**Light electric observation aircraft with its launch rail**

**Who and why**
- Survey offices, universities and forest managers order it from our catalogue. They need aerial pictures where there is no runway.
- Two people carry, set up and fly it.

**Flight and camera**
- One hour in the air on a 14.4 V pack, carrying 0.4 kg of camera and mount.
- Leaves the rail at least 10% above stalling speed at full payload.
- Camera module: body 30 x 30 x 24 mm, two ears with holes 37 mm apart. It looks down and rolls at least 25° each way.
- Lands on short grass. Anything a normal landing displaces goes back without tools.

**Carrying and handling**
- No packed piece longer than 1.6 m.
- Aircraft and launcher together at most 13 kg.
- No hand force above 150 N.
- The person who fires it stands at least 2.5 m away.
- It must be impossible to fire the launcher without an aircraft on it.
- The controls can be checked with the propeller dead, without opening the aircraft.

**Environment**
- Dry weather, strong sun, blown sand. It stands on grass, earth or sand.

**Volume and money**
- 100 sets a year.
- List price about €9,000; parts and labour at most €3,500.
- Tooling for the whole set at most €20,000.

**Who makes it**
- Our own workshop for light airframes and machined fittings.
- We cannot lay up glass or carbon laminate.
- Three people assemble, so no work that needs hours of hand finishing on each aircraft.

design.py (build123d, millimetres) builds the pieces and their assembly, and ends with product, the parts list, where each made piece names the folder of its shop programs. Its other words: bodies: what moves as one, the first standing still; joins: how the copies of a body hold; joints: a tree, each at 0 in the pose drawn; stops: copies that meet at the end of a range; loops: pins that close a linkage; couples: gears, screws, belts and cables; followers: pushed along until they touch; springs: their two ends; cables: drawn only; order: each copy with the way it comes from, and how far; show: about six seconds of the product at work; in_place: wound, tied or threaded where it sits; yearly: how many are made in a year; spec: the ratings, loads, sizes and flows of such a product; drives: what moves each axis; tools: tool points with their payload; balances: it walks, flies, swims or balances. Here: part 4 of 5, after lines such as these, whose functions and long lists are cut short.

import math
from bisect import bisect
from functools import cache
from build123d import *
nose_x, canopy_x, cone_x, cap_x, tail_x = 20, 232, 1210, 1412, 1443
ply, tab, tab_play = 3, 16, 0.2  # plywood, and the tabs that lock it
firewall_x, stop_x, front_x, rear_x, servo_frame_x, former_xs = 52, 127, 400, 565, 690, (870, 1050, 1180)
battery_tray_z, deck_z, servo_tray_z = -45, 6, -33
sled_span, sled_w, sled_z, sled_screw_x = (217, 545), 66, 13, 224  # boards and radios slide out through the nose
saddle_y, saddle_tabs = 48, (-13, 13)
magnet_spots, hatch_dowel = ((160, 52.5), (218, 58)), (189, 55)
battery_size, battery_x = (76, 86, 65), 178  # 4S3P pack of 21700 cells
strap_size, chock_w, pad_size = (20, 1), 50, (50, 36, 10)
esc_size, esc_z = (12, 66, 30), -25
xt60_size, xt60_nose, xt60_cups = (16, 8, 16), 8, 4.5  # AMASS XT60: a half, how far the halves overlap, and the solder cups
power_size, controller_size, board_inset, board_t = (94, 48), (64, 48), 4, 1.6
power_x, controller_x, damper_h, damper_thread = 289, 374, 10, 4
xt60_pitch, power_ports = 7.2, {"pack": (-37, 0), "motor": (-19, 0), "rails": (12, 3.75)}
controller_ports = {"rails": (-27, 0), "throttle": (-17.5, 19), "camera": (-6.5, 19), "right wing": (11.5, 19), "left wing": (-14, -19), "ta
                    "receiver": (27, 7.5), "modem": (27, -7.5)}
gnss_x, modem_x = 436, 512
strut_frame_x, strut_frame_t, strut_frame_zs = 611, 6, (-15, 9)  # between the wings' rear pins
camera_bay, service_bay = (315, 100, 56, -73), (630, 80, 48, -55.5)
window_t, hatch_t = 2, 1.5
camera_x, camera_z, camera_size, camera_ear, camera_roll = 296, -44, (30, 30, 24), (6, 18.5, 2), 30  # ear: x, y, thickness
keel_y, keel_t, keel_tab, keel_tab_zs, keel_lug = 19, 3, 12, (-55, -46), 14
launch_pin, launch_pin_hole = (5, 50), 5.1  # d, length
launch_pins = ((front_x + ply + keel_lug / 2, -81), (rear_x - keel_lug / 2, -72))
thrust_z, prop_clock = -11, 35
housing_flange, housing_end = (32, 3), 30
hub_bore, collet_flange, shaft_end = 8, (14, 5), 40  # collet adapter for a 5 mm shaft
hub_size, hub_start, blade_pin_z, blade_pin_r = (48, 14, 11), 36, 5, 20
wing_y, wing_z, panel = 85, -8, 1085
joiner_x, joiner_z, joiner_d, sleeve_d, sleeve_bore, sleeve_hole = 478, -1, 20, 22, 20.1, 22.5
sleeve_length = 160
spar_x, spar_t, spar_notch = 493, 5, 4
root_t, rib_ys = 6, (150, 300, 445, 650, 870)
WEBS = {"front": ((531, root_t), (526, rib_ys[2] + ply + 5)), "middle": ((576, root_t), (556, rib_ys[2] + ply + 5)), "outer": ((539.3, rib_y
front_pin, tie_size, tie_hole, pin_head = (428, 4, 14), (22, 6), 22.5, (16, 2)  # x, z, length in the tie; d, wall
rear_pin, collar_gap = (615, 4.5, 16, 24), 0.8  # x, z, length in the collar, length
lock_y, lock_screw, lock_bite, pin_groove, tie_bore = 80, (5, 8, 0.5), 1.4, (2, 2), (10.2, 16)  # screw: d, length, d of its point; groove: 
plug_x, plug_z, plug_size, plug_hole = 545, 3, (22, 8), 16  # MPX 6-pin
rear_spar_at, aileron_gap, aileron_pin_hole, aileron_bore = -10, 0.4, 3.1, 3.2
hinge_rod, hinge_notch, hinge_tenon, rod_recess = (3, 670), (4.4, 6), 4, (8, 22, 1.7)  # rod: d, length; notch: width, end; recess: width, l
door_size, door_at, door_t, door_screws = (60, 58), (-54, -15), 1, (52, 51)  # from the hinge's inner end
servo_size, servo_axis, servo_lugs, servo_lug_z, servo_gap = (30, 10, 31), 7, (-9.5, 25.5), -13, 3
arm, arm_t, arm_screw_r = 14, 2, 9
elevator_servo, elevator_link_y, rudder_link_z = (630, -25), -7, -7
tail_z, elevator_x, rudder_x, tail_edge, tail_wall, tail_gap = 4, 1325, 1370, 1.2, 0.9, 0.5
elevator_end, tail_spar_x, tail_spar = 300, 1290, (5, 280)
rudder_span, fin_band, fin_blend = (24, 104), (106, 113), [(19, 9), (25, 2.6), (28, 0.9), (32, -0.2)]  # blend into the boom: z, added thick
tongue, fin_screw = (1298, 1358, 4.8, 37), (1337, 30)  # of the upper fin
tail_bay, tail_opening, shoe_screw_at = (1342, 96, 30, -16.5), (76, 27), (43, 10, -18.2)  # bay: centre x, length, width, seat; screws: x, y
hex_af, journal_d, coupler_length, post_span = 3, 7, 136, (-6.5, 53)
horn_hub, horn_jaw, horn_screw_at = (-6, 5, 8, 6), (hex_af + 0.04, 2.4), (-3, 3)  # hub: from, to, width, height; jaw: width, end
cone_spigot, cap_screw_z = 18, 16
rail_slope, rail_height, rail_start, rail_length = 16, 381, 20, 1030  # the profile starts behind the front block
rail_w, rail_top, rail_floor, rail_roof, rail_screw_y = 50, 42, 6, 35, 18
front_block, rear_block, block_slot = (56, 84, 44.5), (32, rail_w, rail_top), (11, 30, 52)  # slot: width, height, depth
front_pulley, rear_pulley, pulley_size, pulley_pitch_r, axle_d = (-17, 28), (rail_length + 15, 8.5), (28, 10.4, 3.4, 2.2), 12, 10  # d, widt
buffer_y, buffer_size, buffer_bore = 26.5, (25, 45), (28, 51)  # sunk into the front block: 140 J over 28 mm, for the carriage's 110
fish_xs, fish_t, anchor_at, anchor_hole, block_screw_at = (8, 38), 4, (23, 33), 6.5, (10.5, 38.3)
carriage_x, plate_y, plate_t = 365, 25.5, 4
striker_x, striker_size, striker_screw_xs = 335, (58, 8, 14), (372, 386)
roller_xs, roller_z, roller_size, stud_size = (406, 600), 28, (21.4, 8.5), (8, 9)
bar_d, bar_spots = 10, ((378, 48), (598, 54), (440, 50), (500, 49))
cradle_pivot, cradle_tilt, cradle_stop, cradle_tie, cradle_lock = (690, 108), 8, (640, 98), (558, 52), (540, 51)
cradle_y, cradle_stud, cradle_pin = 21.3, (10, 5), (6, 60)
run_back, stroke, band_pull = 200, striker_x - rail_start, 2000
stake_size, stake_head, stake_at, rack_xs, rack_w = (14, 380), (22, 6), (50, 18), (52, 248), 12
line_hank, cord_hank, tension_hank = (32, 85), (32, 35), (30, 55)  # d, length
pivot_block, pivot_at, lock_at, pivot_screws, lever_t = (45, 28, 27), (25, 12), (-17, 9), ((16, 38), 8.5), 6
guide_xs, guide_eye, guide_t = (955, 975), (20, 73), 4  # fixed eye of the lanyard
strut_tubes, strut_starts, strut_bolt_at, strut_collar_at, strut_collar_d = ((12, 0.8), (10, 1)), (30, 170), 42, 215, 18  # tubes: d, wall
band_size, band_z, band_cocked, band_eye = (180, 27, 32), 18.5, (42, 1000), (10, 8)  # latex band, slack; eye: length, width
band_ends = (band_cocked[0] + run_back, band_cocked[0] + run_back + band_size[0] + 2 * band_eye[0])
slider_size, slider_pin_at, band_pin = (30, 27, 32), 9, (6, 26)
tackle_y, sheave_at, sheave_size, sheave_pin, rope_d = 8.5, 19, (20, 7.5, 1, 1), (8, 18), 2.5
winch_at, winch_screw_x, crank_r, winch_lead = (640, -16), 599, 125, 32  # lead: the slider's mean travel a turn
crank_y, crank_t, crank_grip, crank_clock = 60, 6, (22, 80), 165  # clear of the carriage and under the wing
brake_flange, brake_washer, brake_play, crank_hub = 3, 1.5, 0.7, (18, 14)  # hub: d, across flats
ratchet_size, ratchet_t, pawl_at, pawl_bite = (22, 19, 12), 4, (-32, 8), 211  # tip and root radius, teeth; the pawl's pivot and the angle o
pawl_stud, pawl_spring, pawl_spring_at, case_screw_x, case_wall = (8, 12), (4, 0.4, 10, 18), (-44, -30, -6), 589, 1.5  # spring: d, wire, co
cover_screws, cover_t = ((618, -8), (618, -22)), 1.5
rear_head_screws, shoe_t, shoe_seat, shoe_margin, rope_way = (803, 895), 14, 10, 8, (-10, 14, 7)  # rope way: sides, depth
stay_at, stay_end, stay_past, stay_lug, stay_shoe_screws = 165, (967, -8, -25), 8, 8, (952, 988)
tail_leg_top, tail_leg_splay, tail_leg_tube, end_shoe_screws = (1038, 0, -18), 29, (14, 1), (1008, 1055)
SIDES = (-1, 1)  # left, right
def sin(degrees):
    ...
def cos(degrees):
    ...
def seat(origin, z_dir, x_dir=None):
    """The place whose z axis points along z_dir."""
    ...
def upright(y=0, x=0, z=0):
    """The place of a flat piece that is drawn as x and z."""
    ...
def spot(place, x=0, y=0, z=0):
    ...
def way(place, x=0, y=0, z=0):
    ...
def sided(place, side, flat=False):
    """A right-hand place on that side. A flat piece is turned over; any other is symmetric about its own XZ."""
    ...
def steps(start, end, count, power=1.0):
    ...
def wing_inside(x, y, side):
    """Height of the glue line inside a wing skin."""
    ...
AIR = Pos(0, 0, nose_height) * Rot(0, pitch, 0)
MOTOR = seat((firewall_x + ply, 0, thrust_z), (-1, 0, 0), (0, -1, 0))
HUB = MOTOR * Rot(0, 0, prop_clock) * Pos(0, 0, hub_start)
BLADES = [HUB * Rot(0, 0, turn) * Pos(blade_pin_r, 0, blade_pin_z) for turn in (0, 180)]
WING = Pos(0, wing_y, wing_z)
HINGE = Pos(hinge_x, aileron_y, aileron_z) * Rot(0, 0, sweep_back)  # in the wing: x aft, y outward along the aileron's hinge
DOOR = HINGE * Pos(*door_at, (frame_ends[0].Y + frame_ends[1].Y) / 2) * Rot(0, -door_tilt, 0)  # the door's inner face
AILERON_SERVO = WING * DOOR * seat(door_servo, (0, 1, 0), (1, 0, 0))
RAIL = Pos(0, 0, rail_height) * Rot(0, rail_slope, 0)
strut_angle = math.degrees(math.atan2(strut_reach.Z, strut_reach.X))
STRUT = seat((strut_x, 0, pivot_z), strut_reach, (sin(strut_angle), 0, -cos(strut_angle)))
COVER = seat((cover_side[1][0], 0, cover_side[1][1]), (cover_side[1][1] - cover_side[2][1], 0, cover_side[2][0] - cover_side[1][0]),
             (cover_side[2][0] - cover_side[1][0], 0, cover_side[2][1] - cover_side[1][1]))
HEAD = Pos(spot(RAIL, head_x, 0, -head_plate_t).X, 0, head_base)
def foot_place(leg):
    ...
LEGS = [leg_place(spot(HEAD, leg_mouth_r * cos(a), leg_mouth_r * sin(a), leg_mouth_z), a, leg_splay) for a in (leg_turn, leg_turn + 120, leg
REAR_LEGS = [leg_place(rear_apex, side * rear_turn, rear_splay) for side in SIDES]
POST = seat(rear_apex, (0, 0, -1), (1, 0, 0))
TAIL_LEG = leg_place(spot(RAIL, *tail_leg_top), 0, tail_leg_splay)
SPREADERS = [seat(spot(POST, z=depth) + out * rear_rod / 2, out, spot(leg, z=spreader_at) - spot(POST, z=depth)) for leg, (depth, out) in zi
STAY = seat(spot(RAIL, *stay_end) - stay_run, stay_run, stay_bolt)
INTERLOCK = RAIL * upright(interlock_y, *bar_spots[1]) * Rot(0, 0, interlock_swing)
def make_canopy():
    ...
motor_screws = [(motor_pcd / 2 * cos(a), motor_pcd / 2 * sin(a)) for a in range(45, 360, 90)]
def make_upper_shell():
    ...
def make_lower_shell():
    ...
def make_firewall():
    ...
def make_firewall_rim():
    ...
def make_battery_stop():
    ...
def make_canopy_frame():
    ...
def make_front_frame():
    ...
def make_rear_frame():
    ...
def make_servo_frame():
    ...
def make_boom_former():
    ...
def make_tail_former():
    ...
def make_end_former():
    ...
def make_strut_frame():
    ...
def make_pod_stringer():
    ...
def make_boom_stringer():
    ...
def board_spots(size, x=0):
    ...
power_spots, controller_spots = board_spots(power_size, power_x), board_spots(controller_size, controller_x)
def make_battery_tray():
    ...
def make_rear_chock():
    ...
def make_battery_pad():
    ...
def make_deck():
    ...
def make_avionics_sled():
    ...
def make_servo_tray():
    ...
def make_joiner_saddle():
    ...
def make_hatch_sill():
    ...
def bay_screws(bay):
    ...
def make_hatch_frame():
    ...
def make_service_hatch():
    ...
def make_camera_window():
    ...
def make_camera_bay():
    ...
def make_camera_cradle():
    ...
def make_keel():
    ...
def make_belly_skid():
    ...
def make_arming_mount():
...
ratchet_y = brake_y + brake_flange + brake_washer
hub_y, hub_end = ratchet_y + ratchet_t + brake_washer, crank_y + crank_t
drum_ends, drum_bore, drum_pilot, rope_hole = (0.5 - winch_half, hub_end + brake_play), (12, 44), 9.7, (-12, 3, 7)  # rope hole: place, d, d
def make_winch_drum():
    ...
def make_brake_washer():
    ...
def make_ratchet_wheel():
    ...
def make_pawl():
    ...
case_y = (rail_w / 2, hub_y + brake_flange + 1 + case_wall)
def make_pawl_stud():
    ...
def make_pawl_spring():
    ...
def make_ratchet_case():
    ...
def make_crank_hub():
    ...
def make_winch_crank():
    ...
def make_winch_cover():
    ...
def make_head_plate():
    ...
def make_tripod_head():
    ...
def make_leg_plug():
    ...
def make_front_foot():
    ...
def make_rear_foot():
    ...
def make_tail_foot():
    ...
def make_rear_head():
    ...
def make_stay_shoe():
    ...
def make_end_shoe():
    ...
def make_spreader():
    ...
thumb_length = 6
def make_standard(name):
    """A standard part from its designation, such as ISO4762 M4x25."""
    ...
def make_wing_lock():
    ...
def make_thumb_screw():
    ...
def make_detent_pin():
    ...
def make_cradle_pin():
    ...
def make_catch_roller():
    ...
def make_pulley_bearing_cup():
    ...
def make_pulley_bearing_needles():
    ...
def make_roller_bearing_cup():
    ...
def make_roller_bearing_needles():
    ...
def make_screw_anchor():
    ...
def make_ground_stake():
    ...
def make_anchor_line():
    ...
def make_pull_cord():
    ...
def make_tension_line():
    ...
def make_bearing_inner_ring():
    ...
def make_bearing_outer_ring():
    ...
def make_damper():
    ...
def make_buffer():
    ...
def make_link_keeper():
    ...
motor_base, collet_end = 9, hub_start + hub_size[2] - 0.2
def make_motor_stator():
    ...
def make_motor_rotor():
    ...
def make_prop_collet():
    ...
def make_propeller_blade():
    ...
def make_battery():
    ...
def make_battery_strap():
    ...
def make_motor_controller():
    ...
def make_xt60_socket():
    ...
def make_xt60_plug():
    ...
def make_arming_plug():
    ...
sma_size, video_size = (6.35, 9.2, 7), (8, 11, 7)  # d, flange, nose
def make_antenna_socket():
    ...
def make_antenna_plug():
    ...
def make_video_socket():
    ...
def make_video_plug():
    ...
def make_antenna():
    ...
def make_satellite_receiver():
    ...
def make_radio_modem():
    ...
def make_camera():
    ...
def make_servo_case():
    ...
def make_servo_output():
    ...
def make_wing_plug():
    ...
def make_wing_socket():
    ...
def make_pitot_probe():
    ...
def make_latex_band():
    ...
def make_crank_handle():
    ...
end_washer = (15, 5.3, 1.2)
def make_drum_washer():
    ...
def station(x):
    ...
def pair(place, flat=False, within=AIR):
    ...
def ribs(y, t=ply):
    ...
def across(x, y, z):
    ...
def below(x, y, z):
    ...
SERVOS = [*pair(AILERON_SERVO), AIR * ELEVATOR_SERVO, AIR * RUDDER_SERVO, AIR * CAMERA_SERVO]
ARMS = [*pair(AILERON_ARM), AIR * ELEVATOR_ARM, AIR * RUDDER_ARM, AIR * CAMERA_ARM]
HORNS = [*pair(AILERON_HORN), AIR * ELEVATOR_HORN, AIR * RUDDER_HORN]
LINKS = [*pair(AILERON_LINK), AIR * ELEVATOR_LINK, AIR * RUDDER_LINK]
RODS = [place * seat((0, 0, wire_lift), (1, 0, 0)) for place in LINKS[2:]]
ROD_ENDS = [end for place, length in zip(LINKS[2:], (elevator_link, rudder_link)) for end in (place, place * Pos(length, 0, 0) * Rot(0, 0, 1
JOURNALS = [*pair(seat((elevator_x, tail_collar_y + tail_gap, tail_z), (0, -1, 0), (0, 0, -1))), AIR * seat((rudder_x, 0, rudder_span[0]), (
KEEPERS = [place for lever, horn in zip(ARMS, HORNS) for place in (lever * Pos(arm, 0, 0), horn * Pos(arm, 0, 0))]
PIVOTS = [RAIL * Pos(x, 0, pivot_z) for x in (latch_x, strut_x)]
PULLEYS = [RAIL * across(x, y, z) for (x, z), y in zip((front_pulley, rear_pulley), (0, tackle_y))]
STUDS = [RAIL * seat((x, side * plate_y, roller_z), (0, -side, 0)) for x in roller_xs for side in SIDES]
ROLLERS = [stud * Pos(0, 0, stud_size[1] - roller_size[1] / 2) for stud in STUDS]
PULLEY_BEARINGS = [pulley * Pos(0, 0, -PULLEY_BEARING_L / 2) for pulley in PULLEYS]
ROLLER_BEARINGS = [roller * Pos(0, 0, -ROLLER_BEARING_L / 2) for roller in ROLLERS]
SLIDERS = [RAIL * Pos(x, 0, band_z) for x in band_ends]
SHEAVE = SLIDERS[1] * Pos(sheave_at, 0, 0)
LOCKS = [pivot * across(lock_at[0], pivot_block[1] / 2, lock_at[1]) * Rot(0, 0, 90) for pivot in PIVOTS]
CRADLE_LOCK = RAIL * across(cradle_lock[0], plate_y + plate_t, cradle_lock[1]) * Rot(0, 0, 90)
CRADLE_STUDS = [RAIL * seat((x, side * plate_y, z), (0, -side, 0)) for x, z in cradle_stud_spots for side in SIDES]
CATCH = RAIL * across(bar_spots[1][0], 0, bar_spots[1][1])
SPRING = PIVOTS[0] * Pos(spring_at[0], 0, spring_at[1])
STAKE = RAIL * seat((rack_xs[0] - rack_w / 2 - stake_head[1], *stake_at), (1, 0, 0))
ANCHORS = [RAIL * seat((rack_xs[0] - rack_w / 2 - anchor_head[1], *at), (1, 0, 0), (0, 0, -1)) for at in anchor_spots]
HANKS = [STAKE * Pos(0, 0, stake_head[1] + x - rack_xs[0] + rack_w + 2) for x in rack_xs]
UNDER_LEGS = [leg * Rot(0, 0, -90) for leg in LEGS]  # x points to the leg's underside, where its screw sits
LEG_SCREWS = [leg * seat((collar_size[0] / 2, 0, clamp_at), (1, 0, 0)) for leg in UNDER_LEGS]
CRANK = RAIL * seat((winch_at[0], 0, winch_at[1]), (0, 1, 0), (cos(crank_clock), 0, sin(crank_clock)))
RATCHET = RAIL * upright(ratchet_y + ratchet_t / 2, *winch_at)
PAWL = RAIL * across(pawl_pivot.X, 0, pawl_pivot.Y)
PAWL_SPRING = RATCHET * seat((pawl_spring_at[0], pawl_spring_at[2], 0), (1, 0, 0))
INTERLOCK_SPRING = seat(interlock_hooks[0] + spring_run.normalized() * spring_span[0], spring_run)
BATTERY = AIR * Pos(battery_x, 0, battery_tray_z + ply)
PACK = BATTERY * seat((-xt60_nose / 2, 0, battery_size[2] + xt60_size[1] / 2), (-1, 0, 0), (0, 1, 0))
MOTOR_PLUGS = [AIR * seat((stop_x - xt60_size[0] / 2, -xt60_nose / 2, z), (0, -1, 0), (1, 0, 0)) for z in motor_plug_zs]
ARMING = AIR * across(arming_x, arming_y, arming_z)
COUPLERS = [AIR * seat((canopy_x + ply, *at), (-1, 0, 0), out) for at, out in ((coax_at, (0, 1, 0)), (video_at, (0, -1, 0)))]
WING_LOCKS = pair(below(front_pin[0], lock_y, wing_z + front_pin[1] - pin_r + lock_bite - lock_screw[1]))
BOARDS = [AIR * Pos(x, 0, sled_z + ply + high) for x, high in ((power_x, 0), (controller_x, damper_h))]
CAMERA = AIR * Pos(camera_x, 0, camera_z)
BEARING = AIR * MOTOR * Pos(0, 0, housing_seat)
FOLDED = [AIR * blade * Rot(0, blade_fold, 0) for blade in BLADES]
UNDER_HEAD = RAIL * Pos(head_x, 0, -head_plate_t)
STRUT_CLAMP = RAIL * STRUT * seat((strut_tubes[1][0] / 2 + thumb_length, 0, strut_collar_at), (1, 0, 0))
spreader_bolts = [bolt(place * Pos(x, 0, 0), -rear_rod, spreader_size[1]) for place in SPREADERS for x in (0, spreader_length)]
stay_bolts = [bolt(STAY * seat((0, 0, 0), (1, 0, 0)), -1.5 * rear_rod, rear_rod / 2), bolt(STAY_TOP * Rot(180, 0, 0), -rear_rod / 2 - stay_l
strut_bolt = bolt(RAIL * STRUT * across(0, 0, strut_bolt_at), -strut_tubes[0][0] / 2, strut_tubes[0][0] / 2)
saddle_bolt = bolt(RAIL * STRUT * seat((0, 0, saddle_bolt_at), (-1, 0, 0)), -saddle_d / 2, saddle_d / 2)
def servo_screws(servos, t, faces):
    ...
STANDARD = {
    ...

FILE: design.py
    "Shoe screw": ("ISO4762 M5x16", [RAIL * below(x, y, -shoe_seat) for x, y in floor_screws((*rear_head_screws, *stay_shoe_screws, *end_shoe_screws))]),
    "Winch screw": ("ISO4762 M5x20", [RAIL * below(x, y, -winch_foot) for x, y in floor_screws([winch_screw_x])]),
    "Cover screw": ("ISO7380 M4x8", [RAIL * upright(-rail_w / 2, x, z) for x, z in cover_screws]),
    "Case screw": ("ISO7380 M4x25", [RAIL * across(case_screw_x, case_y[1], pawl_pivot.Y)]),
    "Pawl screw": ("ISO7380 M5x25", [PAWL * Pos(0, 0, case_y[1])]),
    "Drum screw": ("ISO7380 M5x10", [CRANK * Pos(0, 0, drum_ends[1] + end_washer[2])]),
    "Pivot block screw": ("ISO4762 M4x30", [RAIL * Pos(x, y, rail_top + pivot_block[2] - pivot_counterbore[1]) for x, y in pivot_spots]),
    "Guide screw": ("ISO7380 M4x10", [RAIL * Pos(x, y, rail_top + guide_t) for x, y in guide_spots]),
    "Rack screw": ("ISO7380 M5x14", [RAIL * below(x, y, -rack_t) for x, y in floor_screws(rack_xs)]),
    "Pivot pin": ("ISO2338 6x28", [pivot * across(0, -14, 0) for pivot in PIVOTS]),
    "Block screw": ("ISO4762 M4x40", [RAIL * seat((rail_start + block_counterbore[1] - front_block[0], y, z), (-1, 0, 0)) for y, z in block_screws]),
    "Band pin": ("ISO2338 6x26", [slider * across(0, -band_pin[1] / 2, 0) for slider in SLIDERS]),
    "Sheave pin": ("ISO2338 8x18", [SHEAVE * Pos(0, 0, -sheave_pin[1] / 2)]),
    "Interlock pin": ("ISO2338 5x22", [PIVOTS[0] * across(hook_pin[0], -lever_t / 2, hook_pin[1])]),
    "Carriage screw": ("ISO7380 M5x12", [RAIL * seat((x, side * (plate_y + plate_t), z), (0, side, 0)) for x, z in carriage_holes for side in SIDES]),
    "Stud screw": ("ISO7380 M5x10", [stud * below(0, 0, -plate_t) for stud in CRADLE_STUDS]),
    "Cradle bar screw": ("ISO10642 M5x12", pair(across(cradle_tie[0], cradle_y + plate_t, cradle_tie[1]), within=RAIL)),
    "Leg screw": ("ISO4762 M4x8", LEG_SCREWS),
    "Spreader screw": ("ISO4762 M4x20", [screw for screw, _ in spreader_bolts]),
    "Stay screw": ("ISO4762 M4x30", stay_bolts[0][:1]),
    "Lug screw": ("ISO4762 M4x25", stay_bolts[1][:1]),
    "Stand nut": ("ISO10511 M4", [nut for _, nut in spreader_bolts + stay_bolts]),
    "Strut screw": ("ISO4762 M3x16", strut_bolt[:1]),
    "Saddle screw": ("ISO4762 M3x20", saddle_bolt[:1]),
    "Strut nut": ("ISO10511 M3", [strut_bolt[1], saddle_bolt[1]]),
    "Launch pin": ("ISO2338 5x50", [AIR * across(x, -launch_pin[1] / 2, z) for x, z in launch_pins]),
    "Motor screw": ("ISO4762 M3x10", [AIR * MOTOR * Pos(x, y, ply + housing_flange[1]) for x, y in motor_screws]),
    "Blade pin": ("ISO2338 3x14", [AIR * blade * across(0, -7, 0) for blade in BLADES]),
    "Spinner screw": ("ISO4762 M3x10", [AIR * HUB * Pos(0, 0, hub_size[2] + spinner_bores[2])]),
    "Power board screw": ("ISO7045 M3x10", [AIR * below(x, y, sled_z) for x, y in power_spots]),
    "Power board nut": ("ISO10511 M3", [BOARDS[0] * Pos(x, y, board_t) for x, y in board_spots(power_size)]),
    "Damper screw": ("ISO7045 M3x6", [AIR * below(x, y, sled_z) for x, y in controller_spots]),
    "Controller screw": ("ISO7045 M3x5", [BOARDS[1] * Pos(x, y, board_t) for x, y in board_spots(controller_size)]),
    "Sled screw": ("TAPPING 2.2x9.5", [AIR * Pos(sled_screw_x, 0, sled_z + ply)]),
    "Sill magnet": ("MAGNET 6x3", [AIR * Pos(x, side * y, -ply) for side in SIDES for x, y in magnet_spots]),
    "Canopy magnet": ("MAGNET 6x3", [AIR * Pos(x, side * y, 0) for side in SIDES for x, y in magnet_spots]),
    "Canopy dowel": ("ISO2338 3x6", pair(Pos(*hatch_dowel, -ply))),
    "Window screw": ("TAPPING 2.2x6.5", [AIR * below(x, y, camera_bay[3] - window_t) for x, y in bay_screws(camera_bay)]),
    "Hatch screw": ("TAPPING 2.2x6.5", [AIR * below(x, y, service_bay[3] - hatch_t) for x, y in bay_screws(service_bay)]),
    "Camera screw": ("TAPPING 2.2x6.5", [CAMERA * below(camera_ear[0], side * camera_ear[1], camera_size[2] / 2 - camera_ear[2]) for side in SIDES]),
    "Cradle screw": ("TAPPING 2.2x6.5", [ARMS[4] * below(arm_screw_r, 0, 0)]),
    "Servo screw": ("ISO7045 M2x8", servo_screws(SERVOS[2:], ply, (1, -1, 1))),
    "Wing servo screw": ("ISO7045 M2x6", servo_screws(SERVOS[:2], door_t, SIDES)),
    "Door screw": ("TAPPING 2.2x6.5", [AIR * sided(WING * DOOR * below(x, y, -door_t), side) for side in SIDES for x, y in door_spots]),
    "Rear root pin": ("ISO2338 5x24", pair(WING * across(rear_pin[0], -rear_pin[2], rear_pin[1]))),
    "Hinge screw": ("TAPPING 2.2x6.5", pair(WING * HINGE * below(0, rod_stop, rod_recess[2]))),
    "Elevator pin": ("ISO2338 2x12", pair(across(elevator_x, elevator_end - 6, tail_z))),
    "Rudder pin": ("ISO2338 2x12", [AIR * Pos(rudder_x, 0, rudder_span[1] - 6)]),
    "Fin screw": ("TAPPING 2.2x6.5", [AIR * upright(-3.8, *fin_screw)]),
    "Tail shoe screw": ("TAPPING 2.2x6.5", [AIR * below(x, y, shoe_screw_at[2]) for x, y in shoe_spots]),
    "Horn screw": ("ISO4762 M2x8", [horn * upright(-horn_hub[2] / 2, *horn_screw_at) for horn in HORNS[2:]]),
    "Cap screw": ("TAPPING 2.2x9.5", [station(cap_x + 2.5) * Pos(0, side * cap_screw_z, 0) for side in SIDES]),
}


def standard(name):
    return make_standard(STANDARD[name][0])


def places(name):
    return STANDARD[name][1]


if __name__ == "__main__":
    assembly = Compound(children=[
        RAIL * make_rail(),  # Rail-1
        RAIL * make_front_block(),  # Front block-1
        RAIL * make_rear_block(),  # Rear block-1
        RAIL * Pos(0, 0, -fish_t) * make_fish_plate(),  # Fish plate-1
        *[place * make_pulley() for place in PULLEYS],  # Pulley
        *[place * make_pulley_bearing_cup() for place in PULLEY_BEARINGS],  # Pulley bearing
        *[place * make_pulley_bearing_needles() for place in PULLEY_BEARINGS],  # Pulley needles
        PULLEYS[0] * make_front_axle(),  # Front axle-1
        PULLEYS[1] * Pos(0, 0, -tackle_y) * make_rear_axle(),  # Rear axle-1
        *[place * make_buffer() for place in pair(seat((rail_start - buffer_bore[1], buffer_y, roller_z), (1, 0, 0)), within=RAIL)],  # Buffer
        *[place * make_plunger() for place in pair(seat((rail_start, buffer_y, roller_z), (-1, 0, 0)), within=RAIL)],  # Plunger
        SLIDERS[0] * make_band_slider(),  # Band slider-1
        SLIDERS[1] * make_sheave_slider(),  # Sheave slider-1
        SHEAVE * make_sheave(),  # Sheave-1
        RAIL * seat((band_ends[0], 0, band_z), (1, 0, 0), (0, 0, 1)) * make_latex_band(),  # Latex band-1
        RAIL * make_winch_housing(),  # Winch housing-1
        *[CRANK * Pos(0, 0, y) * make_drum_bush() for y in (-winch_half, drum_half)],  # Drum bush
        CRANK * make_winch_drum(),  # Winch drum-1
        *[CRANK * Pos(0, 0, y) * make_brake_washer() for y in (ratchet_y - brake_washer, ratchet_y + ratchet_t)],  # Brake washer
        RATCHET * make_ratchet_wheel(),  # Ratchet wheel-1
        RATCHET * make_pawl(),  # Pawl-1
        PAWL * make_pawl_stud(),  # Pawl stud-1
        PAWL_SPRING * make_pawl_spring(),  # Pawl spring-1
        RAIL * Pos(winch_at[0], case_y[0], winch_at[1]) * make_ratchet_case(),  # Ratchet case-1
        CRANK * make_crank_hub(),  # Crank hub-1
        CRANK * Pos(0, 0, crank_y) * make_winch_crank(),  # Winch crank-1
        CRANK * Pos(crank_r, 0, hub_end) * make_crank_handle(),  # Crank handle-1
        CRANK * Pos(0, 0, drum_ends[1]) * make_drum_washer(),  # Drum washer-1
        RAIL * COVER * make_winch_cover(),  # Winch cover-1
        *[RAIL * seat((x, 0, 0), (1, 0, 0), (0, 1, 0)) * make_stake_rack() for x in rack_xs],  # Stake rack
        STAKE * make_ground_stake(),  # Ground stake-1
        *[place * make_screw_anchor() for place in ANCHORS],  # Screw anchor
        *[HANKS[0] * Pos(0, 0, k * (line_hank[1] + 2)) * make_anchor_line() for k in (0, 1)],  # Anchor line
        HANKS[1] * make_tension_line(),  # Tension line-1
        *[HANKS[1] * Pos(0, 0, tension_hank[1] + 2 + k * (cord_hank[1] + 2)) * make_pull_cord() for k in (0, 1)],  # Pull cord
        *[place * make_carriage_plate() for place in pair(upright(plate_y + plate_t / 2), True, RAIL)],  # Carriage plate
        RAIL * upright(-cradle_y - plate_t / 2) * make_cradle_plate(),  # Cradle plate-1

        RAIL * upright(cradle_y + plate_t / 2) * make_right_cradle_plate(),  # Right cradle plate-1
        RAIL * across(cradle_tie[0], 0, cradle_tie[1]) * make_cradle_bar(),  # Cradle bar-1
        *[place * make_cradle_stud() for place in CRADLE_STUDS[:3]],  # Cradle stud
        CRADLE_STUDS[3] * make_interlock_stud(),  # Interlock stud-1
        INTERLOCK * make_interlock(),  # Interlock-1
        INTERLOCK_SPRING * make_interlock_spring(),  # Interlock spring-1
        CRADLE_LOCK * make_cradle_pin(),  # Cradle pin-1
        CATCH * make_catch_roller(),  # Catch roller-1
        CATCH * Pos(0, 0, -plate_y) * make_bar_spacer(),  # Bar spacer-1
        *[CATCH * Pos(0, 0, y) * make_interlock_spacer() for y in (plate_y - spacer_length, plate_y - short_spacer)],  # Interlock spacer
        *[place * make_striker() for place in pair(upright(plate_y - striker_size[1] / 2), True, RAIL)],  # Striker
        *[RAIL * across(x, 0, z) * make_cross_bar() for x, z in bar_spots],  # Cross bar
        *[place * make_roller_stud() for place in STUDS],  # Roller stud
        *[place * Pos(0, 0, -roller_size[1] / 2) * make_roller() for place in ROLLERS],  # Roller
        *[place * make_roller_bearing_cup() for place in ROLLER_BEARINGS],  # Roller bearing
        *[place * make_roller_bearing_needles() for place in ROLLER_BEARINGS],  # Roller needles
        *[place * make_pivot_block() for place in PIVOTS],  # Pivot block
        *[place * make_detent_pin() for place in LOCKS],  # Lock pin
        PIVOTS[0] * upright() * make_latch_hook(),  # Latch hook-1
        SPRING * make_latch_spring(),  # Latch spring-1
        RAIL * make_lanyard_guide(),  # Lanyard guide-1
        PIVOTS[1] * upright() * make_strut_eye(),  # Strut eye-1
        RAIL * STRUT * make_strut_tube(),  # Strut tube-1
        RAIL * STRUT * make_strut_extension(),  # Strut extension-1
        RAIL * STRUT * Pos(0, 0, strut_collar_at) * make_strut_collar(),  # Strut collar-1
        STRUT_CLAMP * make_thumb_screw(),  # Strut thumb screw-1
        AIR * make_boom_saddle(),  # Boom saddle-1
        UNDER_HEAD * make_head_plate(),  # Head plate-1
        HEAD * make_tripod_head(),  # Tripod head-1
        *[place * make_leg_plug() for place in LEGS],  # Leg plug
        *[place * make_upper_leg() for place in UNDER_LEGS],  # Upper leg
        *[place * make_lower_leg() for place in UNDER_LEGS],  # Lower leg
        *[place * Pos(0, 0, clamp_at) * make_leg_collar() for place in UNDER_LEGS],  # Leg collar
        *[foot_place(leg) * make_front_foot() for leg in LEGS],  # Front foot
        RAIL * make_rear_head(),  # Rear head-1
        REAR_LEGS[0] * make_left_rear_leg(),  # Left rear leg-1
        REAR_LEGS[1] * make_right_rear_leg(),  # Right rear leg-1
        *[foot_place(leg) * make_rear_foot() for leg in REAR_LEGS],  # Rear foot
        POST * make_centre_post(),  # Centre post-1
        *[place * make_spreader() for place in SPREADERS],  # Spreader
        STAY * make_stay(),  # Stay-1
        RAIL * make_stay_shoe(),  # Stay shoe-1
        RAIL * make_end_shoe(),  # End shoe-1
        TAIL_LEG * make_tail_leg(),  # Tail leg-1
        foot_place(TAIL_LEG) * make_tail_foot(),  # Tail foot-1
        AIR * make_lower_shell(),  # Lower shell-1
        AIR * make_upper_shell(),  # Upper shell-1
        AIR * make_canopy(),  # Canopy-1
        *[place * make_hatch_sill() for side in SIDES for place in pair(Pos(0, 0, side * ply / 2), True)],  # Hatch sill
        station(firewall_x) * make_firewall(),  # Firewall-1
        AIR * make_firewall_rim(),  # Firewall rim-1
        station(stop_x) * make_battery_stop(),  # Battery stop-1
        station(canopy_x) * make_canopy_frame(),  # Canopy frame-1
        station(front_x) * make_front_frame(),  # Front frame-1
        station(rear_x) * make_rear_frame(),  # Rear frame-1
        station(servo_frame_x) * make_servo_frame(),  # Servo frame-1
        station(former_xs[0]) * make_boom_former(),  # Boom former-1
        station(former_xs[1]) * make_tail_former(),  # Tail former-1
        station(former_xs[2]) * make_end_former(),  # End former-1
        station(strut_frame_x) * make_strut_frame(),  # Strut frame-1
        *[place * make_pod_stringer() for place in pair(Pos(), True)],  # Pod stringer
        *[place * make_boom_stringer() for place in pair(Pos(), True)],  # Boom stringer
        AIR * Pos(0, 0, battery_tray_z) * make_battery_tray(),  # Battery tray-1
        AIR * make_rear_chock(),  # Rear chock-1
        station(stop_x + ply) * Pos(0, battery_tray_z + ply + pad_size[1] / 2 + 2, 0) * make_battery_pad(),  # Battery pad-1
        AIR * Pos(0, 0, deck_z) * make_deck(),  # Deck-1
        AIR * Pos(0, 0, sled_z) * make_avionics_sled(),  # Avionics sled-1
        AIR * Pos(0, 0, servo_tray_z) * make_servo_tray(),  # Servo tray-1
        *[AIR * upright(side * saddle_y + ply / 2) * make_joiner_saddle() for side in SIDES],  # Joiner saddle
        *[AIR * upright(side * keel_y) * make_keel() for side in SIDES],  # Keel
        AIR * make_belly_skid(),  # Belly skid-1
        AIR * make_hatch_frame(),  # Hatch frame-1
        AIR * Pos(0, 0, service_bay[3] - hatch_t) * make_service_hatch(),  # Service hatch-1
        AIR * make_camera_bay(),  # Camera bay-1
        AIR * Pos(0, 0, camera_bay[3] - window_t) * make_camera_window(),  # Camera window-1
        CAMERA * make_camera_cradle(),  # Camera cradle-1
        CAMERA * make_camera(),  # Camera-1
        AIR * make_dorsal_blade(),  # Dorsal blade-1
        AIR * WHIP * make_antenna(),  # Antenna-1
        COUPLERS[0] * make_antenna_socket(),  # Antenna socket-1
        COUPLERS[0] * make_antenna_plug(),  # Antenna plug-1
        COUPLERS[1] * make_video_socket(),  # Video socket-1
        COUPLERS[1] * make_video_plug(),  # Video plug-1
        AIR * make_left_collar(),  # Left collar-1
        AIR * make_right_collar(),  # Right collar-1
        AIR * across(joiner_x, 0, joiner_z) * make_centre_sleeve(),  # Centre sleeve-1
        AIR * across(joiner_x, 0, joiner_z) * make_joiner(),  # Joiner-1
        AIR * across(front_pin[0], 0, wing_z + front_pin[1]) * make_root_tie(),  # Root tie-1
        *[place * make_front_root_pin() for place in pair(WING * across(front_pin[0], 0, front_pin[1]))],  # Front root pin
        *[place * make_wing_lock() for place in WING_LOCKS],  # Wing lock
        *[place * make_wing_socket() for place in pair(WING * Pos(plug_x, 0, plug_z), True)],  # Wing socket
        AIR * MOTOR * make_motor_stator(),  # Motor stator-1
        AIR * MOTOR * Rot(0, 0, prop_clock) * make_motor_rotor(),  # Motor rotor-1
        AIR * MOTOR * make_bearing_housing(),  # Bearing housing-1
        BEARING * make_bearing_outer_ring(),  # Bearing outer ring-1
        BEARING * make_bearing_inner_ring(),  # Bearing inner ring-1
        AIR * MOTOR * make_prop_collet(),  # Prop collet-1
        AIR * HUB * make_prop_hub(),  # Prop hub-1
        AIR * HUB * Pos(0, 0, hub_size[2]) * make_spinner(),  # Spinner-1
        *[place * make_propeller_blade() for place in FOLDED],  # Propeller blade
        BATTERY * make_battery(),  # Battery-1
        BATTERY * make_battery_strap(),  # Battery strap-1
        AIR * Pos(stop_x - esc_size[0] / 2, 0, esc_z - esc_size[2] / 2) * make_motor_controller(),  # Motor controller-1
        PACK * make_xt60_socket(),  # Pack socket-1
        PACK * make_xt60_plug(),  # Pack plug-1
        *[place * make_xt60_socket() for place in MOTOR_PLUGS],  # Motor socket
        *[place * make_xt60_plug() for place in MOTOR_PLUGS],  # Motor plug
        AIR * make_arming_mount(),  # Arming mount-1
        ARMING * make_xt60_socket(),  # Arming socket-1
        ARMING * make_arming_plug(),  # Arming plug-1
        *[AIR * Pos(x, y, sled_z + ply) * make_damper() for x, y in controller_spots],  # Damper
        BOARDS[0] * make_power_board(),  # Power board-1
        BOARDS[1] * make_flight_controller(),  # Flight controller-1
        AIR * Pos(gnss_x, 0, sled_z + ply) * make_satellite_receiver(),  # Satellite receiver-1
        AIR * Pos(modem_x, 0, sled_z + ply) * make_radio_modem(),  # Radio modem-1
        *[place * make_servo_case() for place in SERVOS],  # Servo case
        *[place * make_servo_output() for place in ARMS],  # Servo output
        *[place * make_aileron_link() for place in LINKS[:2]],  # Aileron link
        RODS[0] * make_elevator_pushrod(),  # Elevator pushrod-1
        RODS[1] * make_rudder_pushrod(),  # Rudder pushrod-1
        *[place * make_rod_end() for place in ROD_ENDS],  # Rod end
        *[place * make_link_keeper() for place in KEEPERS],  # Link keeper
        AIR * Pos(0, -wing_y, wing_z) * make_left_lower_skin(),  # Left lower skin-1
        AIR * Pos(0, -wing_y, wing_z) * make_left_upper_skin(),  # Left upper skin-1
        AIR * Pos(0, -wing_y, wing_z) * make_left_tip(),  # Left tip-1
        AIR * WING * make_right_lower_skin(),  # Right lower skin-1
        AIR * WING * make_right_upper_skin(),  # Right upper skin-1
        AIR * WING * make_right_tip(),  # Right tip-1
        *[place * make_main_spar() for place in pair(WING * seat((spar_x + spar_t / 2, 0, 0), (1, 0, 0), (0, 1, 0)), True)],  # Main spar
        *[place * make_rear_spar() for place in pair(WING * web_place(*rear_spar_ends), True)],  # Rear spar
        *[place * make_front_web() for place in pair(WING * web_place(*WEBS["front"]), True)],  # Front web
        *[place * make_middle_web() for place in pair(WING * web_place(*WEBS["middle"]), True)],  # Middle web
        *[place * make_outer_web() for place in pair(WING * web_place(*WEBS["outer"]), True)],  # Outer web
        *[place * make_trailing_edge() for place in pair(WING * TRAILING * upright(sum(trailing_span) / 2), True)],  # Trailing edge
        *[place * make_leading_edge() for place in pair(WING * seat(nose_ends[0], nose_ends[1] - nose_ends[0], (0, 0, 1)))],  # Leading edge
        *[place * make_root_rib() for place in ribs(0, root_t)],  # Root rib
        *[place * make_sleeve_rib() for place in ribs(rib_ys[0])],  # Sleeve rib
        *[place * make_inner_rib() for place in ribs(rib_ys[1])],  # Inner rib
        *[place * make_servo_rib() for place in ribs(rib_ys[2])],  # Servo rib
        *[place * make_middle_rib() for place in ribs(rib_ys[3])],  # Middle rib
        *[place * make_outer_rib() for place in ribs(rib_ys[4])],  # Outer rib
        *[place * make_pivot_rib() for place in pair(WING * HINGE * upright(-aileron_gap - ply / 2), True)],  # Pivot rib
        *[place * make_wing_sleeve() for place in pair(across(joiner_x, wing_y, joiner_z))],  # Wing sleeve
        *[place * make_sleeve_plug() for place in pair(across(joiner_x, wing_y + sleeve_length - ply, joiner_z))],  # Sleeve plug
        *[place * make_wing_plug() for place in pair(WING * Pos(plug_x, 0, plug_z), True)],  # Wing plug
        *[place * make_door_frame() for place in pair(WING * DOOR)],  # Door frame
        *[place * make_servo_door() for place in pair(WING * DOOR * Pos(0, 0, -door_t / 2), True)],  # Servo door
        *[place * make_aileron() for place in pair(WING * HINGE * upright(aileron_middle), True)],  # Aileron
        *[place * make_hinge_lug() for place in pair(WING * HINGE * upright(aileron_middle), True)],  # Hinge lug
        *[place * make_hinge_rod() for place in pair(WING * HINGE * across(0, rod_start, 0))],  # Hinge rod
        *[place * make_aileron_horn() for place in pair(WING * HINGE * upright(arm_t / 2), True)],  # Aileron horn
        AIR * WING * Pos(*pitot_at, wing_inside(*pitot_at, -1)) * make_pitot_probe(),  # Pitot probe-1
        AIR * make_tail_cone(),  # Tail cone-1
        AIR * make_tail_shoe(),  # Tail shoe-1
        AIR * make_tail_cap(),  # Tail cap-1
        AIR * across(tail_spar_x, 0, tail_z) * make_tail_spar(),  # Tail spar-1
        *[place * make_tailplane() for place in pair(Pos(0, 0, tail_z), True)],  # Tailplane
        *[place * make_elevator() for place in pair(Pos(0, 0, tail_z), True)],  # Elevator
        HORNS[2] * Pos(0, 0, -elevator_link_y - coupler_length / 2) * make_elevator_coupler(),  # Elevator coupler-1
        *[place * make_tail_horn() for place in HORNS[2:]],  # Tail horn
        *[place * make_journal() for place in JOURNALS],  # Journal
        HORNS[3] * Pos(0, 0, post_span[0] - rudder_link_z) * make_rudder_post(),  # Rudder post-1
        AIR * make_upper_fin(),  # Upper fin-1
        AIR * make_lower_fin(),  # Lower fin-1
        AIR * make_rudder(),  # Rudder-1
        *[place * standard("Fish plate screw") for place in places("Fish plate screw")],  # Fish plate screw
        *[place * standard("Head plate screw") for place in places("Head plate screw")],  # Head plate screw
        *[place * standard("Head screw") for place in places("Head screw")],  # Head screw
        *[place * standard("Shoe screw") for place in places("Shoe screw")],  # Shoe screw
        *[place * standard("Winch screw") for place in places("Winch screw")],  # Winch screw
        *[place * standard("Cover screw") for place in places("Cover screw")],  # Cover screw
        *[place * standard("Pivot block screw") for place in places("Pivot block screw")],  # Pivot block screw
        *[place * standard("Pivot pin") for place in places("Pivot pin")],  # Pivot pin
        *[place * standard("Case screw") for place in places("Case screw")],  # Case screw
        *[place * standard("Pawl screw") for place in places("Pawl screw")],  # Pawl screw
        *[place * standard("Drum screw") for place in places("Drum screw")],  # Drum screw
        *[place * standard("Sheave pin") for place in places("Sheave pin")],  # Sheave pin
        *[place * standard("Interlock pin") for place in places("Interlock pin")],  # Interlock pin
        *[place * standard("Band pin") for place in places("Band pin")],  # Band pin
        *[place * standard("Block screw") for place in places("Block screw")],  # Block screw
        *[place * standard("Carriage screw") for place in places("Carriage screw")],  # Carriage screw
        *[place * standard("Stud screw") for place in places("Stud screw")],  # Stud screw
        *[place * standard("Cradle bar screw") for place in places("Cradle bar screw")],  # Cradle bar screw
        *[place * standard("Guide screw") for place in places("Guide screw")],  # Guide screw
        *[place * standard("Rack screw") for place in places("Rack screw")],  # Rack screw
        *[place * standard("Leg screw") for place in places("Leg screw")],  # Leg screw
        *[place * standard("Spreader screw") for place in places("Spreader screw")],  # Spreader screw
        *[place * standard("Stay screw") for place in places("Stay screw")],  # Stay screw
        *[place * standard("Lug screw") for place in places("Lug screw")],  # Lug screw
        *[place * standard("Stand nut") for place in places("Stand nut")],  # Stand nut
        *[place * standard("Strut screw") for place in places("Strut screw")],  # Strut screw
        *[place * standard("Saddle screw") for place in places("Saddle screw")],  # Saddle screw
        *[place * standard("Strut nut") for place in places("Strut nut")],  # Strut nut
        *[place * standard("Launch pin") for place in places("Launch pin")],  # Launch pin
        *[place * standard("Motor screw") for place in places("Motor screw")],  # Motor screw
        *[place * standard("Blade pin") for place in places("Blade pin")],  # Blade pin
        *[place * standard("Spinner screw") for place in places("Spinner screw")],  # Spinner screw
        *[place * standard("Power board screw") for place in places("Power board screw")],  # Power board screw
        *[place * standard("Power board nut") for place in places("Power board nut")],  # Power board nut
        *[place * standard("Damper screw") for place in places("Damper screw")],  # Damper screw
        *[place * standard("Controller screw") for place in places("Controller screw")],  # Controller screw
        *[place * standard("Sled screw") for place in places("Sled screw")],  # Sled screw
        *[place * standard("Sill magnet") for place in places("Sill magnet")],  # Sill magnet
        *[place * standard("Canopy magnet") for place in places("Canopy magnet")],  # Canopy magnet
        *[place * standard("Canopy dowel") for place in places("Canopy dowel")],  # Canopy dowel
        *[place * standard("Window screw") for place in places("Window screw")],  # Window screw
        *[place * standard("Hatch screw") for place in places("Hatch screw")],  # Hatch screw
        *[place * standard("Camera screw") for place in places("Camera screw")],  # Camera screw
        *[place * standard("Cradle screw") for place in places("Cradle screw")],  # Cradle screw
        *[place * standard("Servo screw") for place in places("Servo screw")],  # Servo screw
        *[place * standard("Wing servo screw") for place in places("Wing servo screw")],  # Wing servo screw
        *[place * standard("Door screw") for place in places("Door screw")],  # Door screw
        *[place * standard("Rear root pin") for place in places("Rear root pin")],  # Rear root pin
        *[place * standard("Hinge screw") for place in places("Hinge screw")],  # Hinge screw
        *[place * standard("Elevator pin") for place in places("Elevator pin")],  # Elevator pin
        *[place * standard("Rudder pin") for place in places("Rudder pin")],  # Rudder pin
        *[place * standard("Fin screw") for place in places("Fin screw")],  # Fin screw
        *[place * standard("Tail shoe screw") for place in places("Tail shoe screw")],  # Tail shoe screw
        *[place * standard("Horn screw") for place in places("Horn screw")],  # Horn screw
        *[place * standard("Cap screw") for place in places("Cap screw")],  # Cap screw
    ])


# ---- The product
def xyz(vector):
    return [round(v, 5) + 0.0 for v in vector]


def each(name, *numbers):
    """Names of these copies; of a standard part, all if none is given."""
    return [f"{name}-{k}" for k in numbers or range(1, len(places(name)) + 1)]


def nth(k, *names):
    return [f"{name}-{k}" for name in names]


def first(*names):
    return nth(1, *names)


def both(*names):
    return [f"{name}-{k}" for name in names for k in (1, 2)]


def made(material, finish, *names):
    return {name: {"folder": name.lower().replace(" ", "_"), "material": material, "finish": finish} for name in names}


def bought(name, material, finish, grams, threads=()):
    """Threads: male, d, pitch, from, to."""
    listed = [dict(zip(("male", "d", "pitch", "from", "to"), thread)) for thread in threads]
    return {"bought": name, "material": material, "finish": finish, "grams": grams, **({"threads": listed} if listed else {})}


def join(kind, copies, *others):
    return [[copy, other, kind] for copy in copies for other in others]


def hinge(name, on, place, limits=None, axis=(0, 0, 1), kind="hinge", **more):
    return {"name": name, "type": kind, "on": on, "moves": name, "at": xyz(spot(place)), "axis": xyz(way(place, *axis)), **({"range": limits} if limits else {}), **more}


def slide(name, on, place, limits, axis=(0, 0, 1), **more):
    return hinge(name, on, place, limits, axis, "slide", **more)


def put(copies, place=None, x=0, y=0, z=0):
    """A step: the copies come from so far off along the axes of that place."""
    return {"put": copies, **({"from": xyz(way(place, x, y, z).normalized()), "travel": round(math.hypot(x, y, z), 1)} if place else {})}


def thread_in(copies, *moves):
    """A step in several moves, from the seat outward."""
    return {"put": copies, "path": [xyz(move) for move in moves]}


def fit(name, *numbers, travel=30):
    """Steps for standard parts, each along its own axis."""
    return [put([f"{name}-{k}"], places(name)[k - 1], z=travel) for k in numbers or range(1, len(places(name)) + 1)]


def group(name, steps_, place=None, x=0, y=0, z=0):
    return [{"group": name, "steps": steps_}, put([f"@{name}"], place, x, y, z)]


def cable(d, finish, body, place, *points):
    """Points are in that place and on that body, unless they name their own."""
    return {"d": d, "finish": finish, "through": [[p[3] if len(p) > 3 else body, xyz(spot(place, *p[:3]))] for p in points]}


GREY, BLACK, ALUMINIUM, STAINLESS = "#c3c5ca paint", "black paint", "aluminium 6061-T6", "stainless steel 303"
MOTOR_NAME = "brushless outrunner motor 3548, 800 KV, 14.4 V 50 A, long shaft 5"
SERVO_NAME = "thin wing servo 10 mm, digital, steel gears, 7.4 V 1.5 A, 1.08 N m, with arm"
PACK_NAME = "XT60 socket with the plug on the pack's leads, 60 A"
LEAD_NAME = "XT60 socket and plug for the motor's leads, 60 A"
ARMING_NAME = "XT60 arming socket with its bridging plug, 60 A"
COAX_NAME = "SMA bulkhead socket and right-angle plug, 50 ohm, crimped on RG316"
VIDEO_NAME = "keyed 4-pin push-pull panel socket 8 and right-angle plug"
SURFACES = {"left aileron": (-20, 12), "right aileron": (-20, 12), "elevator": (-20, 20), "rudder": (-25, 25)}  # trailing edge down or to the right
hinge_sense = (-1, 1, 1, 1)
links = [["Aileron link-1"], ["Aileron link-2"], ["Rod end-1", "Elevator pushrod-1", "Rod end-2"], ["Rod end-3", "Rudder pushrod-1", "Rod end-4"]]
wing_ribs = ("Sleeve rib", "Inner rib", "Servo rib", "Middle rib", "Outer rib")
wing_webs = ("Front web", "Middle web", "Outer web", "Trailing edge")
hull_frames = first("Canopy frame", "Front frame", "Rear frame", "Servo frame", "Boom former", "Tail former", "End former")
strut_fold, lock_pull, cradle_pull, leg_unscrewed, flight = round(strut_angle, 1), 38, cradle_pin[1] + 10, 12 * 360, 900
strut_down = {"strut pin": lock_pull, "strut": strut_fold}
raised = {**strut_down, "cradle": cradle_tilt}
in_flight = {**raised, "release": flight}
band_travel = (-run_back, band_cocked[1] - band_ends[1])
pawl_lift = 12
paid_out, wound = (360 * travel / winch_lead for travel in band_travel)


def wing_skins(k):
    return first(*(f"{('Left', 'Right')[k - 1]} {name}" for name in ("lower skin", "upper skin", "tip")))


def wing_joins(k):
    lower, upper, tip = wing_skins(k)
    spar, root, rear, collar = *nth(k, "Main spar", "Root rib", "Rear spar"), ("Left collar-1", "Right collar-1")[k - 1]
    return [*join("glue", [spar, root, rear, tip, *nth(k, *wing_ribs, *wing_webs, "Pivot rib", "Leading edge")], lower, upper), [lower, upper, "glue"], [f"Door frame-{k}", lower, "glue"],
            *join("glue", nth(k, *wing_ribs), spar), *join("glue", nth(k, "Wing sleeve", "Front root pin", "Rear root pin", "Wing plug"), root),
            *join("glue", nth(k, "Sleeve rib", "Sleeve plug"), f"Wing sleeve-{k}"), [f"Hinge lug-{k}", rear, "glue"], [*nth(k, "Aileron horn", "Aileron"), "glue"],
            *join("glue", [*first("Lower shell", "Upper shell", "Centre sleeve", "Root tie"), f"Wing socket-{k}"], collar)]


def wing_steps(k):
    side, (lower, upper, tip) = SIDES[k - 1], wing_skins(k)
    outboard, door = HORNS[k - 1], AIR * sided(WING * DOOR, side)
    aileron = [put(nth(k, "Aileron")), put(nth(k, "Aileron horn"), outboard, z=-10)]
    rear_spar = [put(nth(k, "Rear spar")), put(nth(k, "Hinge lug"), AIR * sided(WING * HINGE, side), x=10)]
    sleeve = [put(nth(k, "Wing sleeve")), put(nth(k, "Sleeve plug"), AIR, y=side * 10)]
    servo = [put(nth(k, "Servo door")), put(nth(k, "Servo case", "Servo output"), door, z=25), *fit("Wing servo screw", 2 * k - 1, 2 * k)]
    return group(f"wing {k}", [
        put([lower]), put(nth(k, "Main spar", "Door frame", "Leading edge", *wing_webs), AIR, z=40), *group(f"rear spar {k}", rear_spar, AIR, z=40), put(nth(k, *wing_ribs, "Pivot rib", "Root rib"), AIR, z=40),
        *group(f"sleeve {k}", sleeve, AIR, y=-side * (sleeve_length + 10)), put(nth(k, "Rear root pin", "Wing plug"), AIR, y=-side * 20),
        thread_in(nth(k, "Front root pin"), way(AIR, y=side * 25), way(AIR, z=40)),
        *([put(first("Pitot probe"), AIR, z=-15)] if side > 0 else []), put([upper], AIR, z=40), put([tip], AIR, y=side * 30),
        *group(f"aileron {k}", aileron, AIR * sided(WING * HINGE, side), x=60), put(nth(k, "Hinge rod"), outboard, z=hinge_rod[1] + 50), *fit("Hinge screw", k),
        *group(f"servo door {k}", servo, door, z=-25), *fit("Door screw", *range(4 * k - 3, 4 * k + 1)),
        put(nth(k, "Aileron link"), outboard, z=12), put(each("Link keeper", 2 * k - 1, 2 * k), outboard, z=-5)], AIR, y=side * (sleeve_length + 20))


def pulley_steps(k):
    return [put(nth(k, "Pulley")), put(nth(k, "Pulley bearing", "Pulley needles"), RAIL, y=12)]


def wing_copies(k):
    return [*wing_skins(k), *nth(k, "Main spar", "Rear spar", "Leading edge", "Root rib", *wing_ribs, *wing_webs, "Pivot rib", "Hinge lug", "Hinge rod", "Hinge screw", "Wing sleeve", "Sleeve plug", "Wing plug",
                                 "Door frame", "Servo door", "Front root pin", "Rear root pin")]


def wing_lead(side, end, *route):
    """From the root's plug through the ribs behind the spar."""
    ribs_passed = [(lead_spot(y)[0], y + step, lead_spot(y)[1]) for y in rib_ys[:end] for step in (-8, 11)]
    return cable(2, "black rubber", "release", AIR, *[(x, side * (wing_y + y), wing_z + z) for x, y, z in [(plug_x, 10, plug_z), (plug_x - 2, 22, plug_z), (web_x("front", web_lead[0]), *web_lead), (lead_spot(0)[0] + 3, 64, 6), *ribs_passed, *route]])


def round_pulley(pulley, start, end, y=0):
    return [(pulley[0] + pulley_pitch_r * cos(a), y, pulley[1] + pulley_pitch_r * sin(a)) for a in steps(start, end, 10)]


def round_sheave(start, end):
    return [(band_ends[1] + sheave_at + tackle_y * cos(a), tackle_y * sin(a), band_z, "rear slider") for a in steps(start, end, 4)]


def servo_lead(servo):
    return tuple(spot(servo, servo_axis, 0, -servo_gap - servo_size[2]))

def port(board, name, pole=0):
    """A lead's end on a board, and the point where it leaves the plug."""
    x, y = (power_ports, controller_ports)[board][name]
    return [((power_x, controller_x)[board] + x, y + pole * xt60_pitch / 2, board_tops[board] + z) for z in (0, 4 if pole else 10)]


def cup(place, half, pole):
    """A lead's end on an XT60 socket (-1) or plug (1), and a point straight behind it."""
    back = xt60_size[2] + xt60_cups - (xt60_nose if half > 0 else 0)
    return [tuple(spot(AIR.inverse() * place, pole * xt60_pitch / 2, 0, half * (back + more))) for more in (0, 5)]


def coupler_lead(k, half):
    """A lead's end on a coupler's socket (-1) or plug (1), and a point straight behind it."""
    return [tuple(spot(AIR.inverse() * COUPLERS[k], *((-8 - more, 0, ply + sma_size[2] + 4) if half > 0 else (0, 0, -8 - 2 * more)))) for more in (0, 3)]


def in_air(d, finish, *points):
    return cable(d, f"{finish} rubber", "release", AIR, *points)


board_tops = [sled_z + ply + high + board_t for high in (0, damper_h)]
battery_front, battery_top = battery_x - battery_size[0] / 2, battery_tray_z + ply + battery_size[2]
POLES = (("red", 1), ("black", -1))
servo_lead_end = Vector(servo_lead(WING.inverse() * AILERON_SERVO))

product = {
    "name": "Fixed-wing observation aircraft on its launch rail",
    "yearly": 100,
    "balances": True,
    "pieces": {
        **made("ASA", GREY, "Lower shell", "Upper shell", "Left lower skin", "Left upper skin", "Right lower skin", "Right upper skin", "Aileron"),
        **made("ASA", "grey plastic", "Elevator pushrod", "Rudder pushrod"),
        **made("ASA", BLACK, "Canopy"),
        **made("ABS", GREY, "Service hatch"),
        **made("PC", "clear", "Camera window"),
        **made("PA12", GREY, "Left collar", "Right collar", "Left tip", "Right tip", "Dorsal blade", "Tail cone", "Tail shoe", "Tail cap", "Tailplane", "Elevator", "Upper fin", "Lower fin", "Rudder"),
        **made("PA12", "grey plastic", "Firewall rim", "Arming mount", "Rear chock", "Hatch frame", "Door frame", "Camera bay", "Camera cradle", "Band slider"),
        **made("PA12", BLACK, "Boom saddle", "Rear head", "Stay shoe", "End shoe", "Rear foot", "Tail foot"),
        **made("PA12", "black plastic", "Belly skid", "Stake rack", "Lanyard guide", "Ratchet case"),
        **made("PA12", "#9a9ca0 paint", "Front foot"),
        **made("plywood", "plywood", "Hatch sill", "Battery stop", "Canopy frame", "Front frame", "Rear frame", "Strut frame", "Servo frame", "Boom former", "Tail former", "End former",
               "Battery tray", "Deck", "Avionics sled", "Servo tray", "Joiner saddle", "Sleeve plug", "Root rib", *wing_ribs),
        **made("foam", "black rubber", "Battery pad"),
        **made("spruce", "spruce", "Main spar", "Rear spar", "Leading edge", *wing_webs, "Pod stringer", "Boom stringer"),
        **made("phenolic laminate", "brown plastic", "Firewall", "Pivot rib", "Hinge lug", "Aileron horn", "Centre sleeve", "Wing sleeve", "Brake washer"),
        **made("aluminium 7075-T6", "aluminium", "Joiner", "Root tie", "Front root pin", "Hinge rod", "Tail spar", "Prop hub", "Leg plug", "Pulley", "Tail horn"),
        **made(ALUMINIUM, "aluminium", "Bearing housing", "Keel", "Elevator coupler", "Rudder post", "Journal", "Plunger"),
        **made(ALUMINIUM, GREY, "Spinner"),
        **made("aluminium 5052-H32", GREY, "Servo door"),
        **made("aluminium 5052-H32", "black anodised", "Winch cover"),
        **made("aluminium 6063-T6", "black anodised", "Rail", *(name.capitalize() for name in TUBES if name not in ("upper leg", "lower leg"))),
        **made("aluminium 7075-T6", "black anodised", "Upper leg", "Lower leg", "Interlock"),
        **made(ALUMINIUM, "black anodised", "Front block", "Rear block", "Fish plate", "Carriage plate", "Cradle plate", "Right cradle plate", "Cradle bar", "Striker",
               "Pivot block", "Strut eye", "Head plate", "Tripod head", "Spreader", "Sheave slider", "Winch housing", "Winch crank"),
        **made("stainless steel 304", "stainless steel", "Aileron link", "Rod end", "Latch spring", "Pawl spring", "Interlock spring"),
        **made("wear steel 450 HB", "blackened steel", "Latch hook", "Ratchet wheel", "Pawl"),
        **made("hardened shaft steel", "blackened steel", "Cross bar"),
        **made("hardened shaft steel", "steel", "Roller stud"),
        **made("bearing steel 100Cr6", "steel", "Front axle", "Rear axle"),
        **made(STAINLESS, "stainless steel", "Cradle stud", "Interlock stud", "Leg collar", "Strut collar", "Winch drum", "Pawl stud"),
        **made("brass C360", "brass", "Sheave", "Crank hub"),
        **made("acetal (POM)", "black plastic", "Roller", "Bar spacer", "Interlock spacer", "Drum bush"),
        **made("FR4", "green plastic", "Power board", "Flight controller"),
        **{name: {"bought": designation} for name, (designation, _) in STANDARD.items()},
        "Bearing outer ring": {"bought": "BEARING 685"},
        "Bearing inner ring": {"bought": "BEARING 685"},
        "Motor stator": bought(MOTOR_NAME, "aluminium", "black anodised", 90, [(False, 3, 0.5, [x, y, 0], [x, y, -6]) for x, y in motor_screws]),
        "Motor rotor": bought(MOTOR_NAME, "steel", "steel", 75),
        "Prop collet": bought("collet clamp for a folding propeller, shaft 5, seat 8, with M3 for the spinner", "aluminium", "aluminium", 5,
                              [(False, 3, 0.5, [0, 0, collet_end], [0, 0, shaft_end + 0.5])]),
        "Propeller blade": bought("folding propeller blade 12 x 8, glass-filled nylon, root 8, pin 3", "PA6-GF30", "black plastic", 7),
        "Motor controller": bought("brushless speed controller 60 A, 4S, with propeller brake", "plastic", "black plastic", 60),
        "Battery": bought("lithium-ion pack 4S3P 14.4 V 15 Ah, 60 A, with protection board, fuse and thermistor", "plastic", "blue plastic", 900),
        "Battery strap": bought("hook-and-loop strap 20 x 350", "fabric", "black fabric", 6),
        "Pack socket": bought(PACK_NAME, "PA6", "yellow plastic", 4),
        "Pack plug": bought(PACK_NAME, "PA6", "yellow plastic", 4),
        "Motor socket": bought(LEAD_NAME, "PA6", "yellow plastic", 4),
        "Motor plug": bought(LEAD_NAME, "PA6", "yellow plastic", 4),
        "Arming socket": bought(ARMING_NAME, "PA6", "yellow plastic", 4),
        "Arming plug": bought(ARMING_NAME, "PA6", "red plastic", 6),
        "Satellite receiver": bought("GNSS receiver with patch antenna and compass, 5 V 0.1 A", "plastic", "black plastic", 25),
        "Radio modem": bought("telemetry and video radio modem, 5 V 1.2 A", "aluminium", "aluminium", 35),
        "Antenna": bought("quarter-wave whip antenna 2.4 GHz on 450 mm of RG316", "brass", "black plastic", 0.6),
        "Antenna socket": bought(COAX_NAME, "brass", "brass", 3),
        "Antenna plug": bought(COAX_NAME, "brass", "brass", 4),
        "Video socket": bought(VIDEO_NAME, "PA6", "black plastic", 2),
        "Video plug": bought(VIDEO_NAME, "PA6", "black plastic", 2),
        "Camera": bought("HD day camera module with two ears, 5 V 0.4 A", "plastic", "black plastic", 45),
        "Pitot probe": bought("pitot probe with digital airspeed sensor, 5 V", "aluminium", "aluminium", 6),
        "Servo case": bought(SERVO_NAME, "aluminium", "black anodised", 24, [(False, 2, 0.4, [x, -5, servo_lug_z], [x, 5, servo_lug_z]) for x in servo_lugs]),
        "Servo output": bought(SERVO_NAME, "aluminium", "aluminium", 2),
        "Link keeper": bought("push-on retaining clip for 2 mm rod", "PA6", "white plastic", 0.1),
        "Wing plug": bought("MPX 6-pin plug, keyed", "PA6", "green plastic", 3),
        "Wing socket": bought("MPX 6-pin socket, keyed", "PA6", "green plastic", 3),
        "Wing lock": bought("set screw ISO 4027 M5 x 8, cone point, stainless, with nylon patch", "stainless steel 304", "stainless steel", 0.8,
                            [(True, lock_screw[0], 0.8, [0, 0, 0], [0, 0, (lock_screw[0] - lock_screw[2]) / 2 - lock_screw[1]])]),
        "Strut thumb screw": bought("knurled thumb screw M3 x 6, with collar, head 12 x 7.5", STAINLESS, "stainless steel", 4, [(True, 3, 0.5, [0, 0, 0], [0, 0, -thumb_length])]),
        "Damper": bought("rubber buffer mount 8 x 10 M3, two tapped holes", "rubber", "black rubber", 1,
                         [(False, 3, 0.5, [0, 0, 0], [0, 0, damper_thread]), (False, 3, 0.5, [0, 0, damper_h], [0, 0, damper_h - damper_thread])]),
        "Buffer": bought("cellular polyurethane buffer 25 x 45, 70 J", "foam", "beige rubber", 13),
        **{f"{name} {part}": bought(f"drawn cup needle bearing {size}", material, "bright steel", grams[k])
           for name, size, grams in (("Pulley", "HK1010, 10 x 14 x 10", (2.25, 1.84)), ("Roller", "HK0808, 8 x 12 x 8", (1.49, 1.22)))
           for k, (part, material) in enumerate((("bearing", "case-hardened sheet steel"), ("needles", "bearing steel 100Cr6 needles in a steel cage")))},
        "Catch roller": bought("needle roller bearing NK 10/12, 10 x 17 x 12", "steel", "steel", 10),
        "Cradle pin": bought("detent pin 6 x 60 with ring, stainless, 17 kN double shear", STAINLESS, "stainless steel", 18),
        "Ground stake": bought("aluminium ground stake 14 x 380 with head", "aluminium", "black anodised", 160),
        "Screw anchor": bought("cast aluminium screw-in earth anchor 45 x 450, hexagon head 24 with flange", "aluminium", "black paint", 390),
        "Anchor line": bought("braided Dyneema line 4 x 3500 with two spliced eyes, 12 kN", "fabric", "black fabric", 34),
        "Tension line": bought("braided Dyneema line 4 x 1500 with a spliced eye and a tensioning cleat, 2 kN", "fabric", "black fabric", 22),
        "Pull cord": bought("braided polyester cord 2 x 5000 with a loop at each end, 1 kN", "fabric", "black fabric", 15),
        "Lock pin": bought("detent pin 5 x 30 with ring, stainless, 12 kN double shear", STAINLESS, "stainless steel", 8),
        "Latex band": bought("latex power band 27 x 32 x 180 with two eyes, 2000 N at 420% stretch", "rubber", "black rubber", 155),
        "Crank handle": bought("revolving handle 22 x 80 with M8 stud", "plastic", "black plastic", 50, [(True, 8, 1.25, [0, 0, 0], [0, 0, -crank_t])]),
        "Drum washer": bought("large washer ISO 7093 M5, 5.3 x 15 x 1.2, stainless", "stainless steel 304", "stainless steel", 1.5),
    },
    "bodies": {
        "launcher": first("Rail"),
        "launch": [*both("Carriage plate", "Striker", "Interlock spacer"), *first("Bar spacer", "Interlock stud"), *each("Cradle stud", 1, 2, 3),
                   *(copy for k in (1, 2, 3, 4) for copy in nth(k, "Cross bar", "Roller stud", "Stud screw")),
                   *each("Carriage screw")],
        "cradle": [*first("Cradle plate", "Right cradle plate", "Cradle bar"), *each("Cradle bar screw")], "cradle pin": first("Cradle pin"), "catch roller": first("Catch roller"),
        "interlock": first("Interlock"),
        **{f"roller {k}": nth(k, "Roller", "Roller bearing", "Roller needles") for k in (1, 2, 3, 4)},
        "front pulley": first("Pulley", "Pulley bearing", "Pulley needles"), "rear pulley": nth(2, "Pulley", "Pulley bearing", "Pulley needles"),
        "front slider": first("Band slider", "Band pin"), "rear slider": [*first("Sheave slider", "Sheave pin"), "Band pin-2"], "sheave": first("Sheave"),
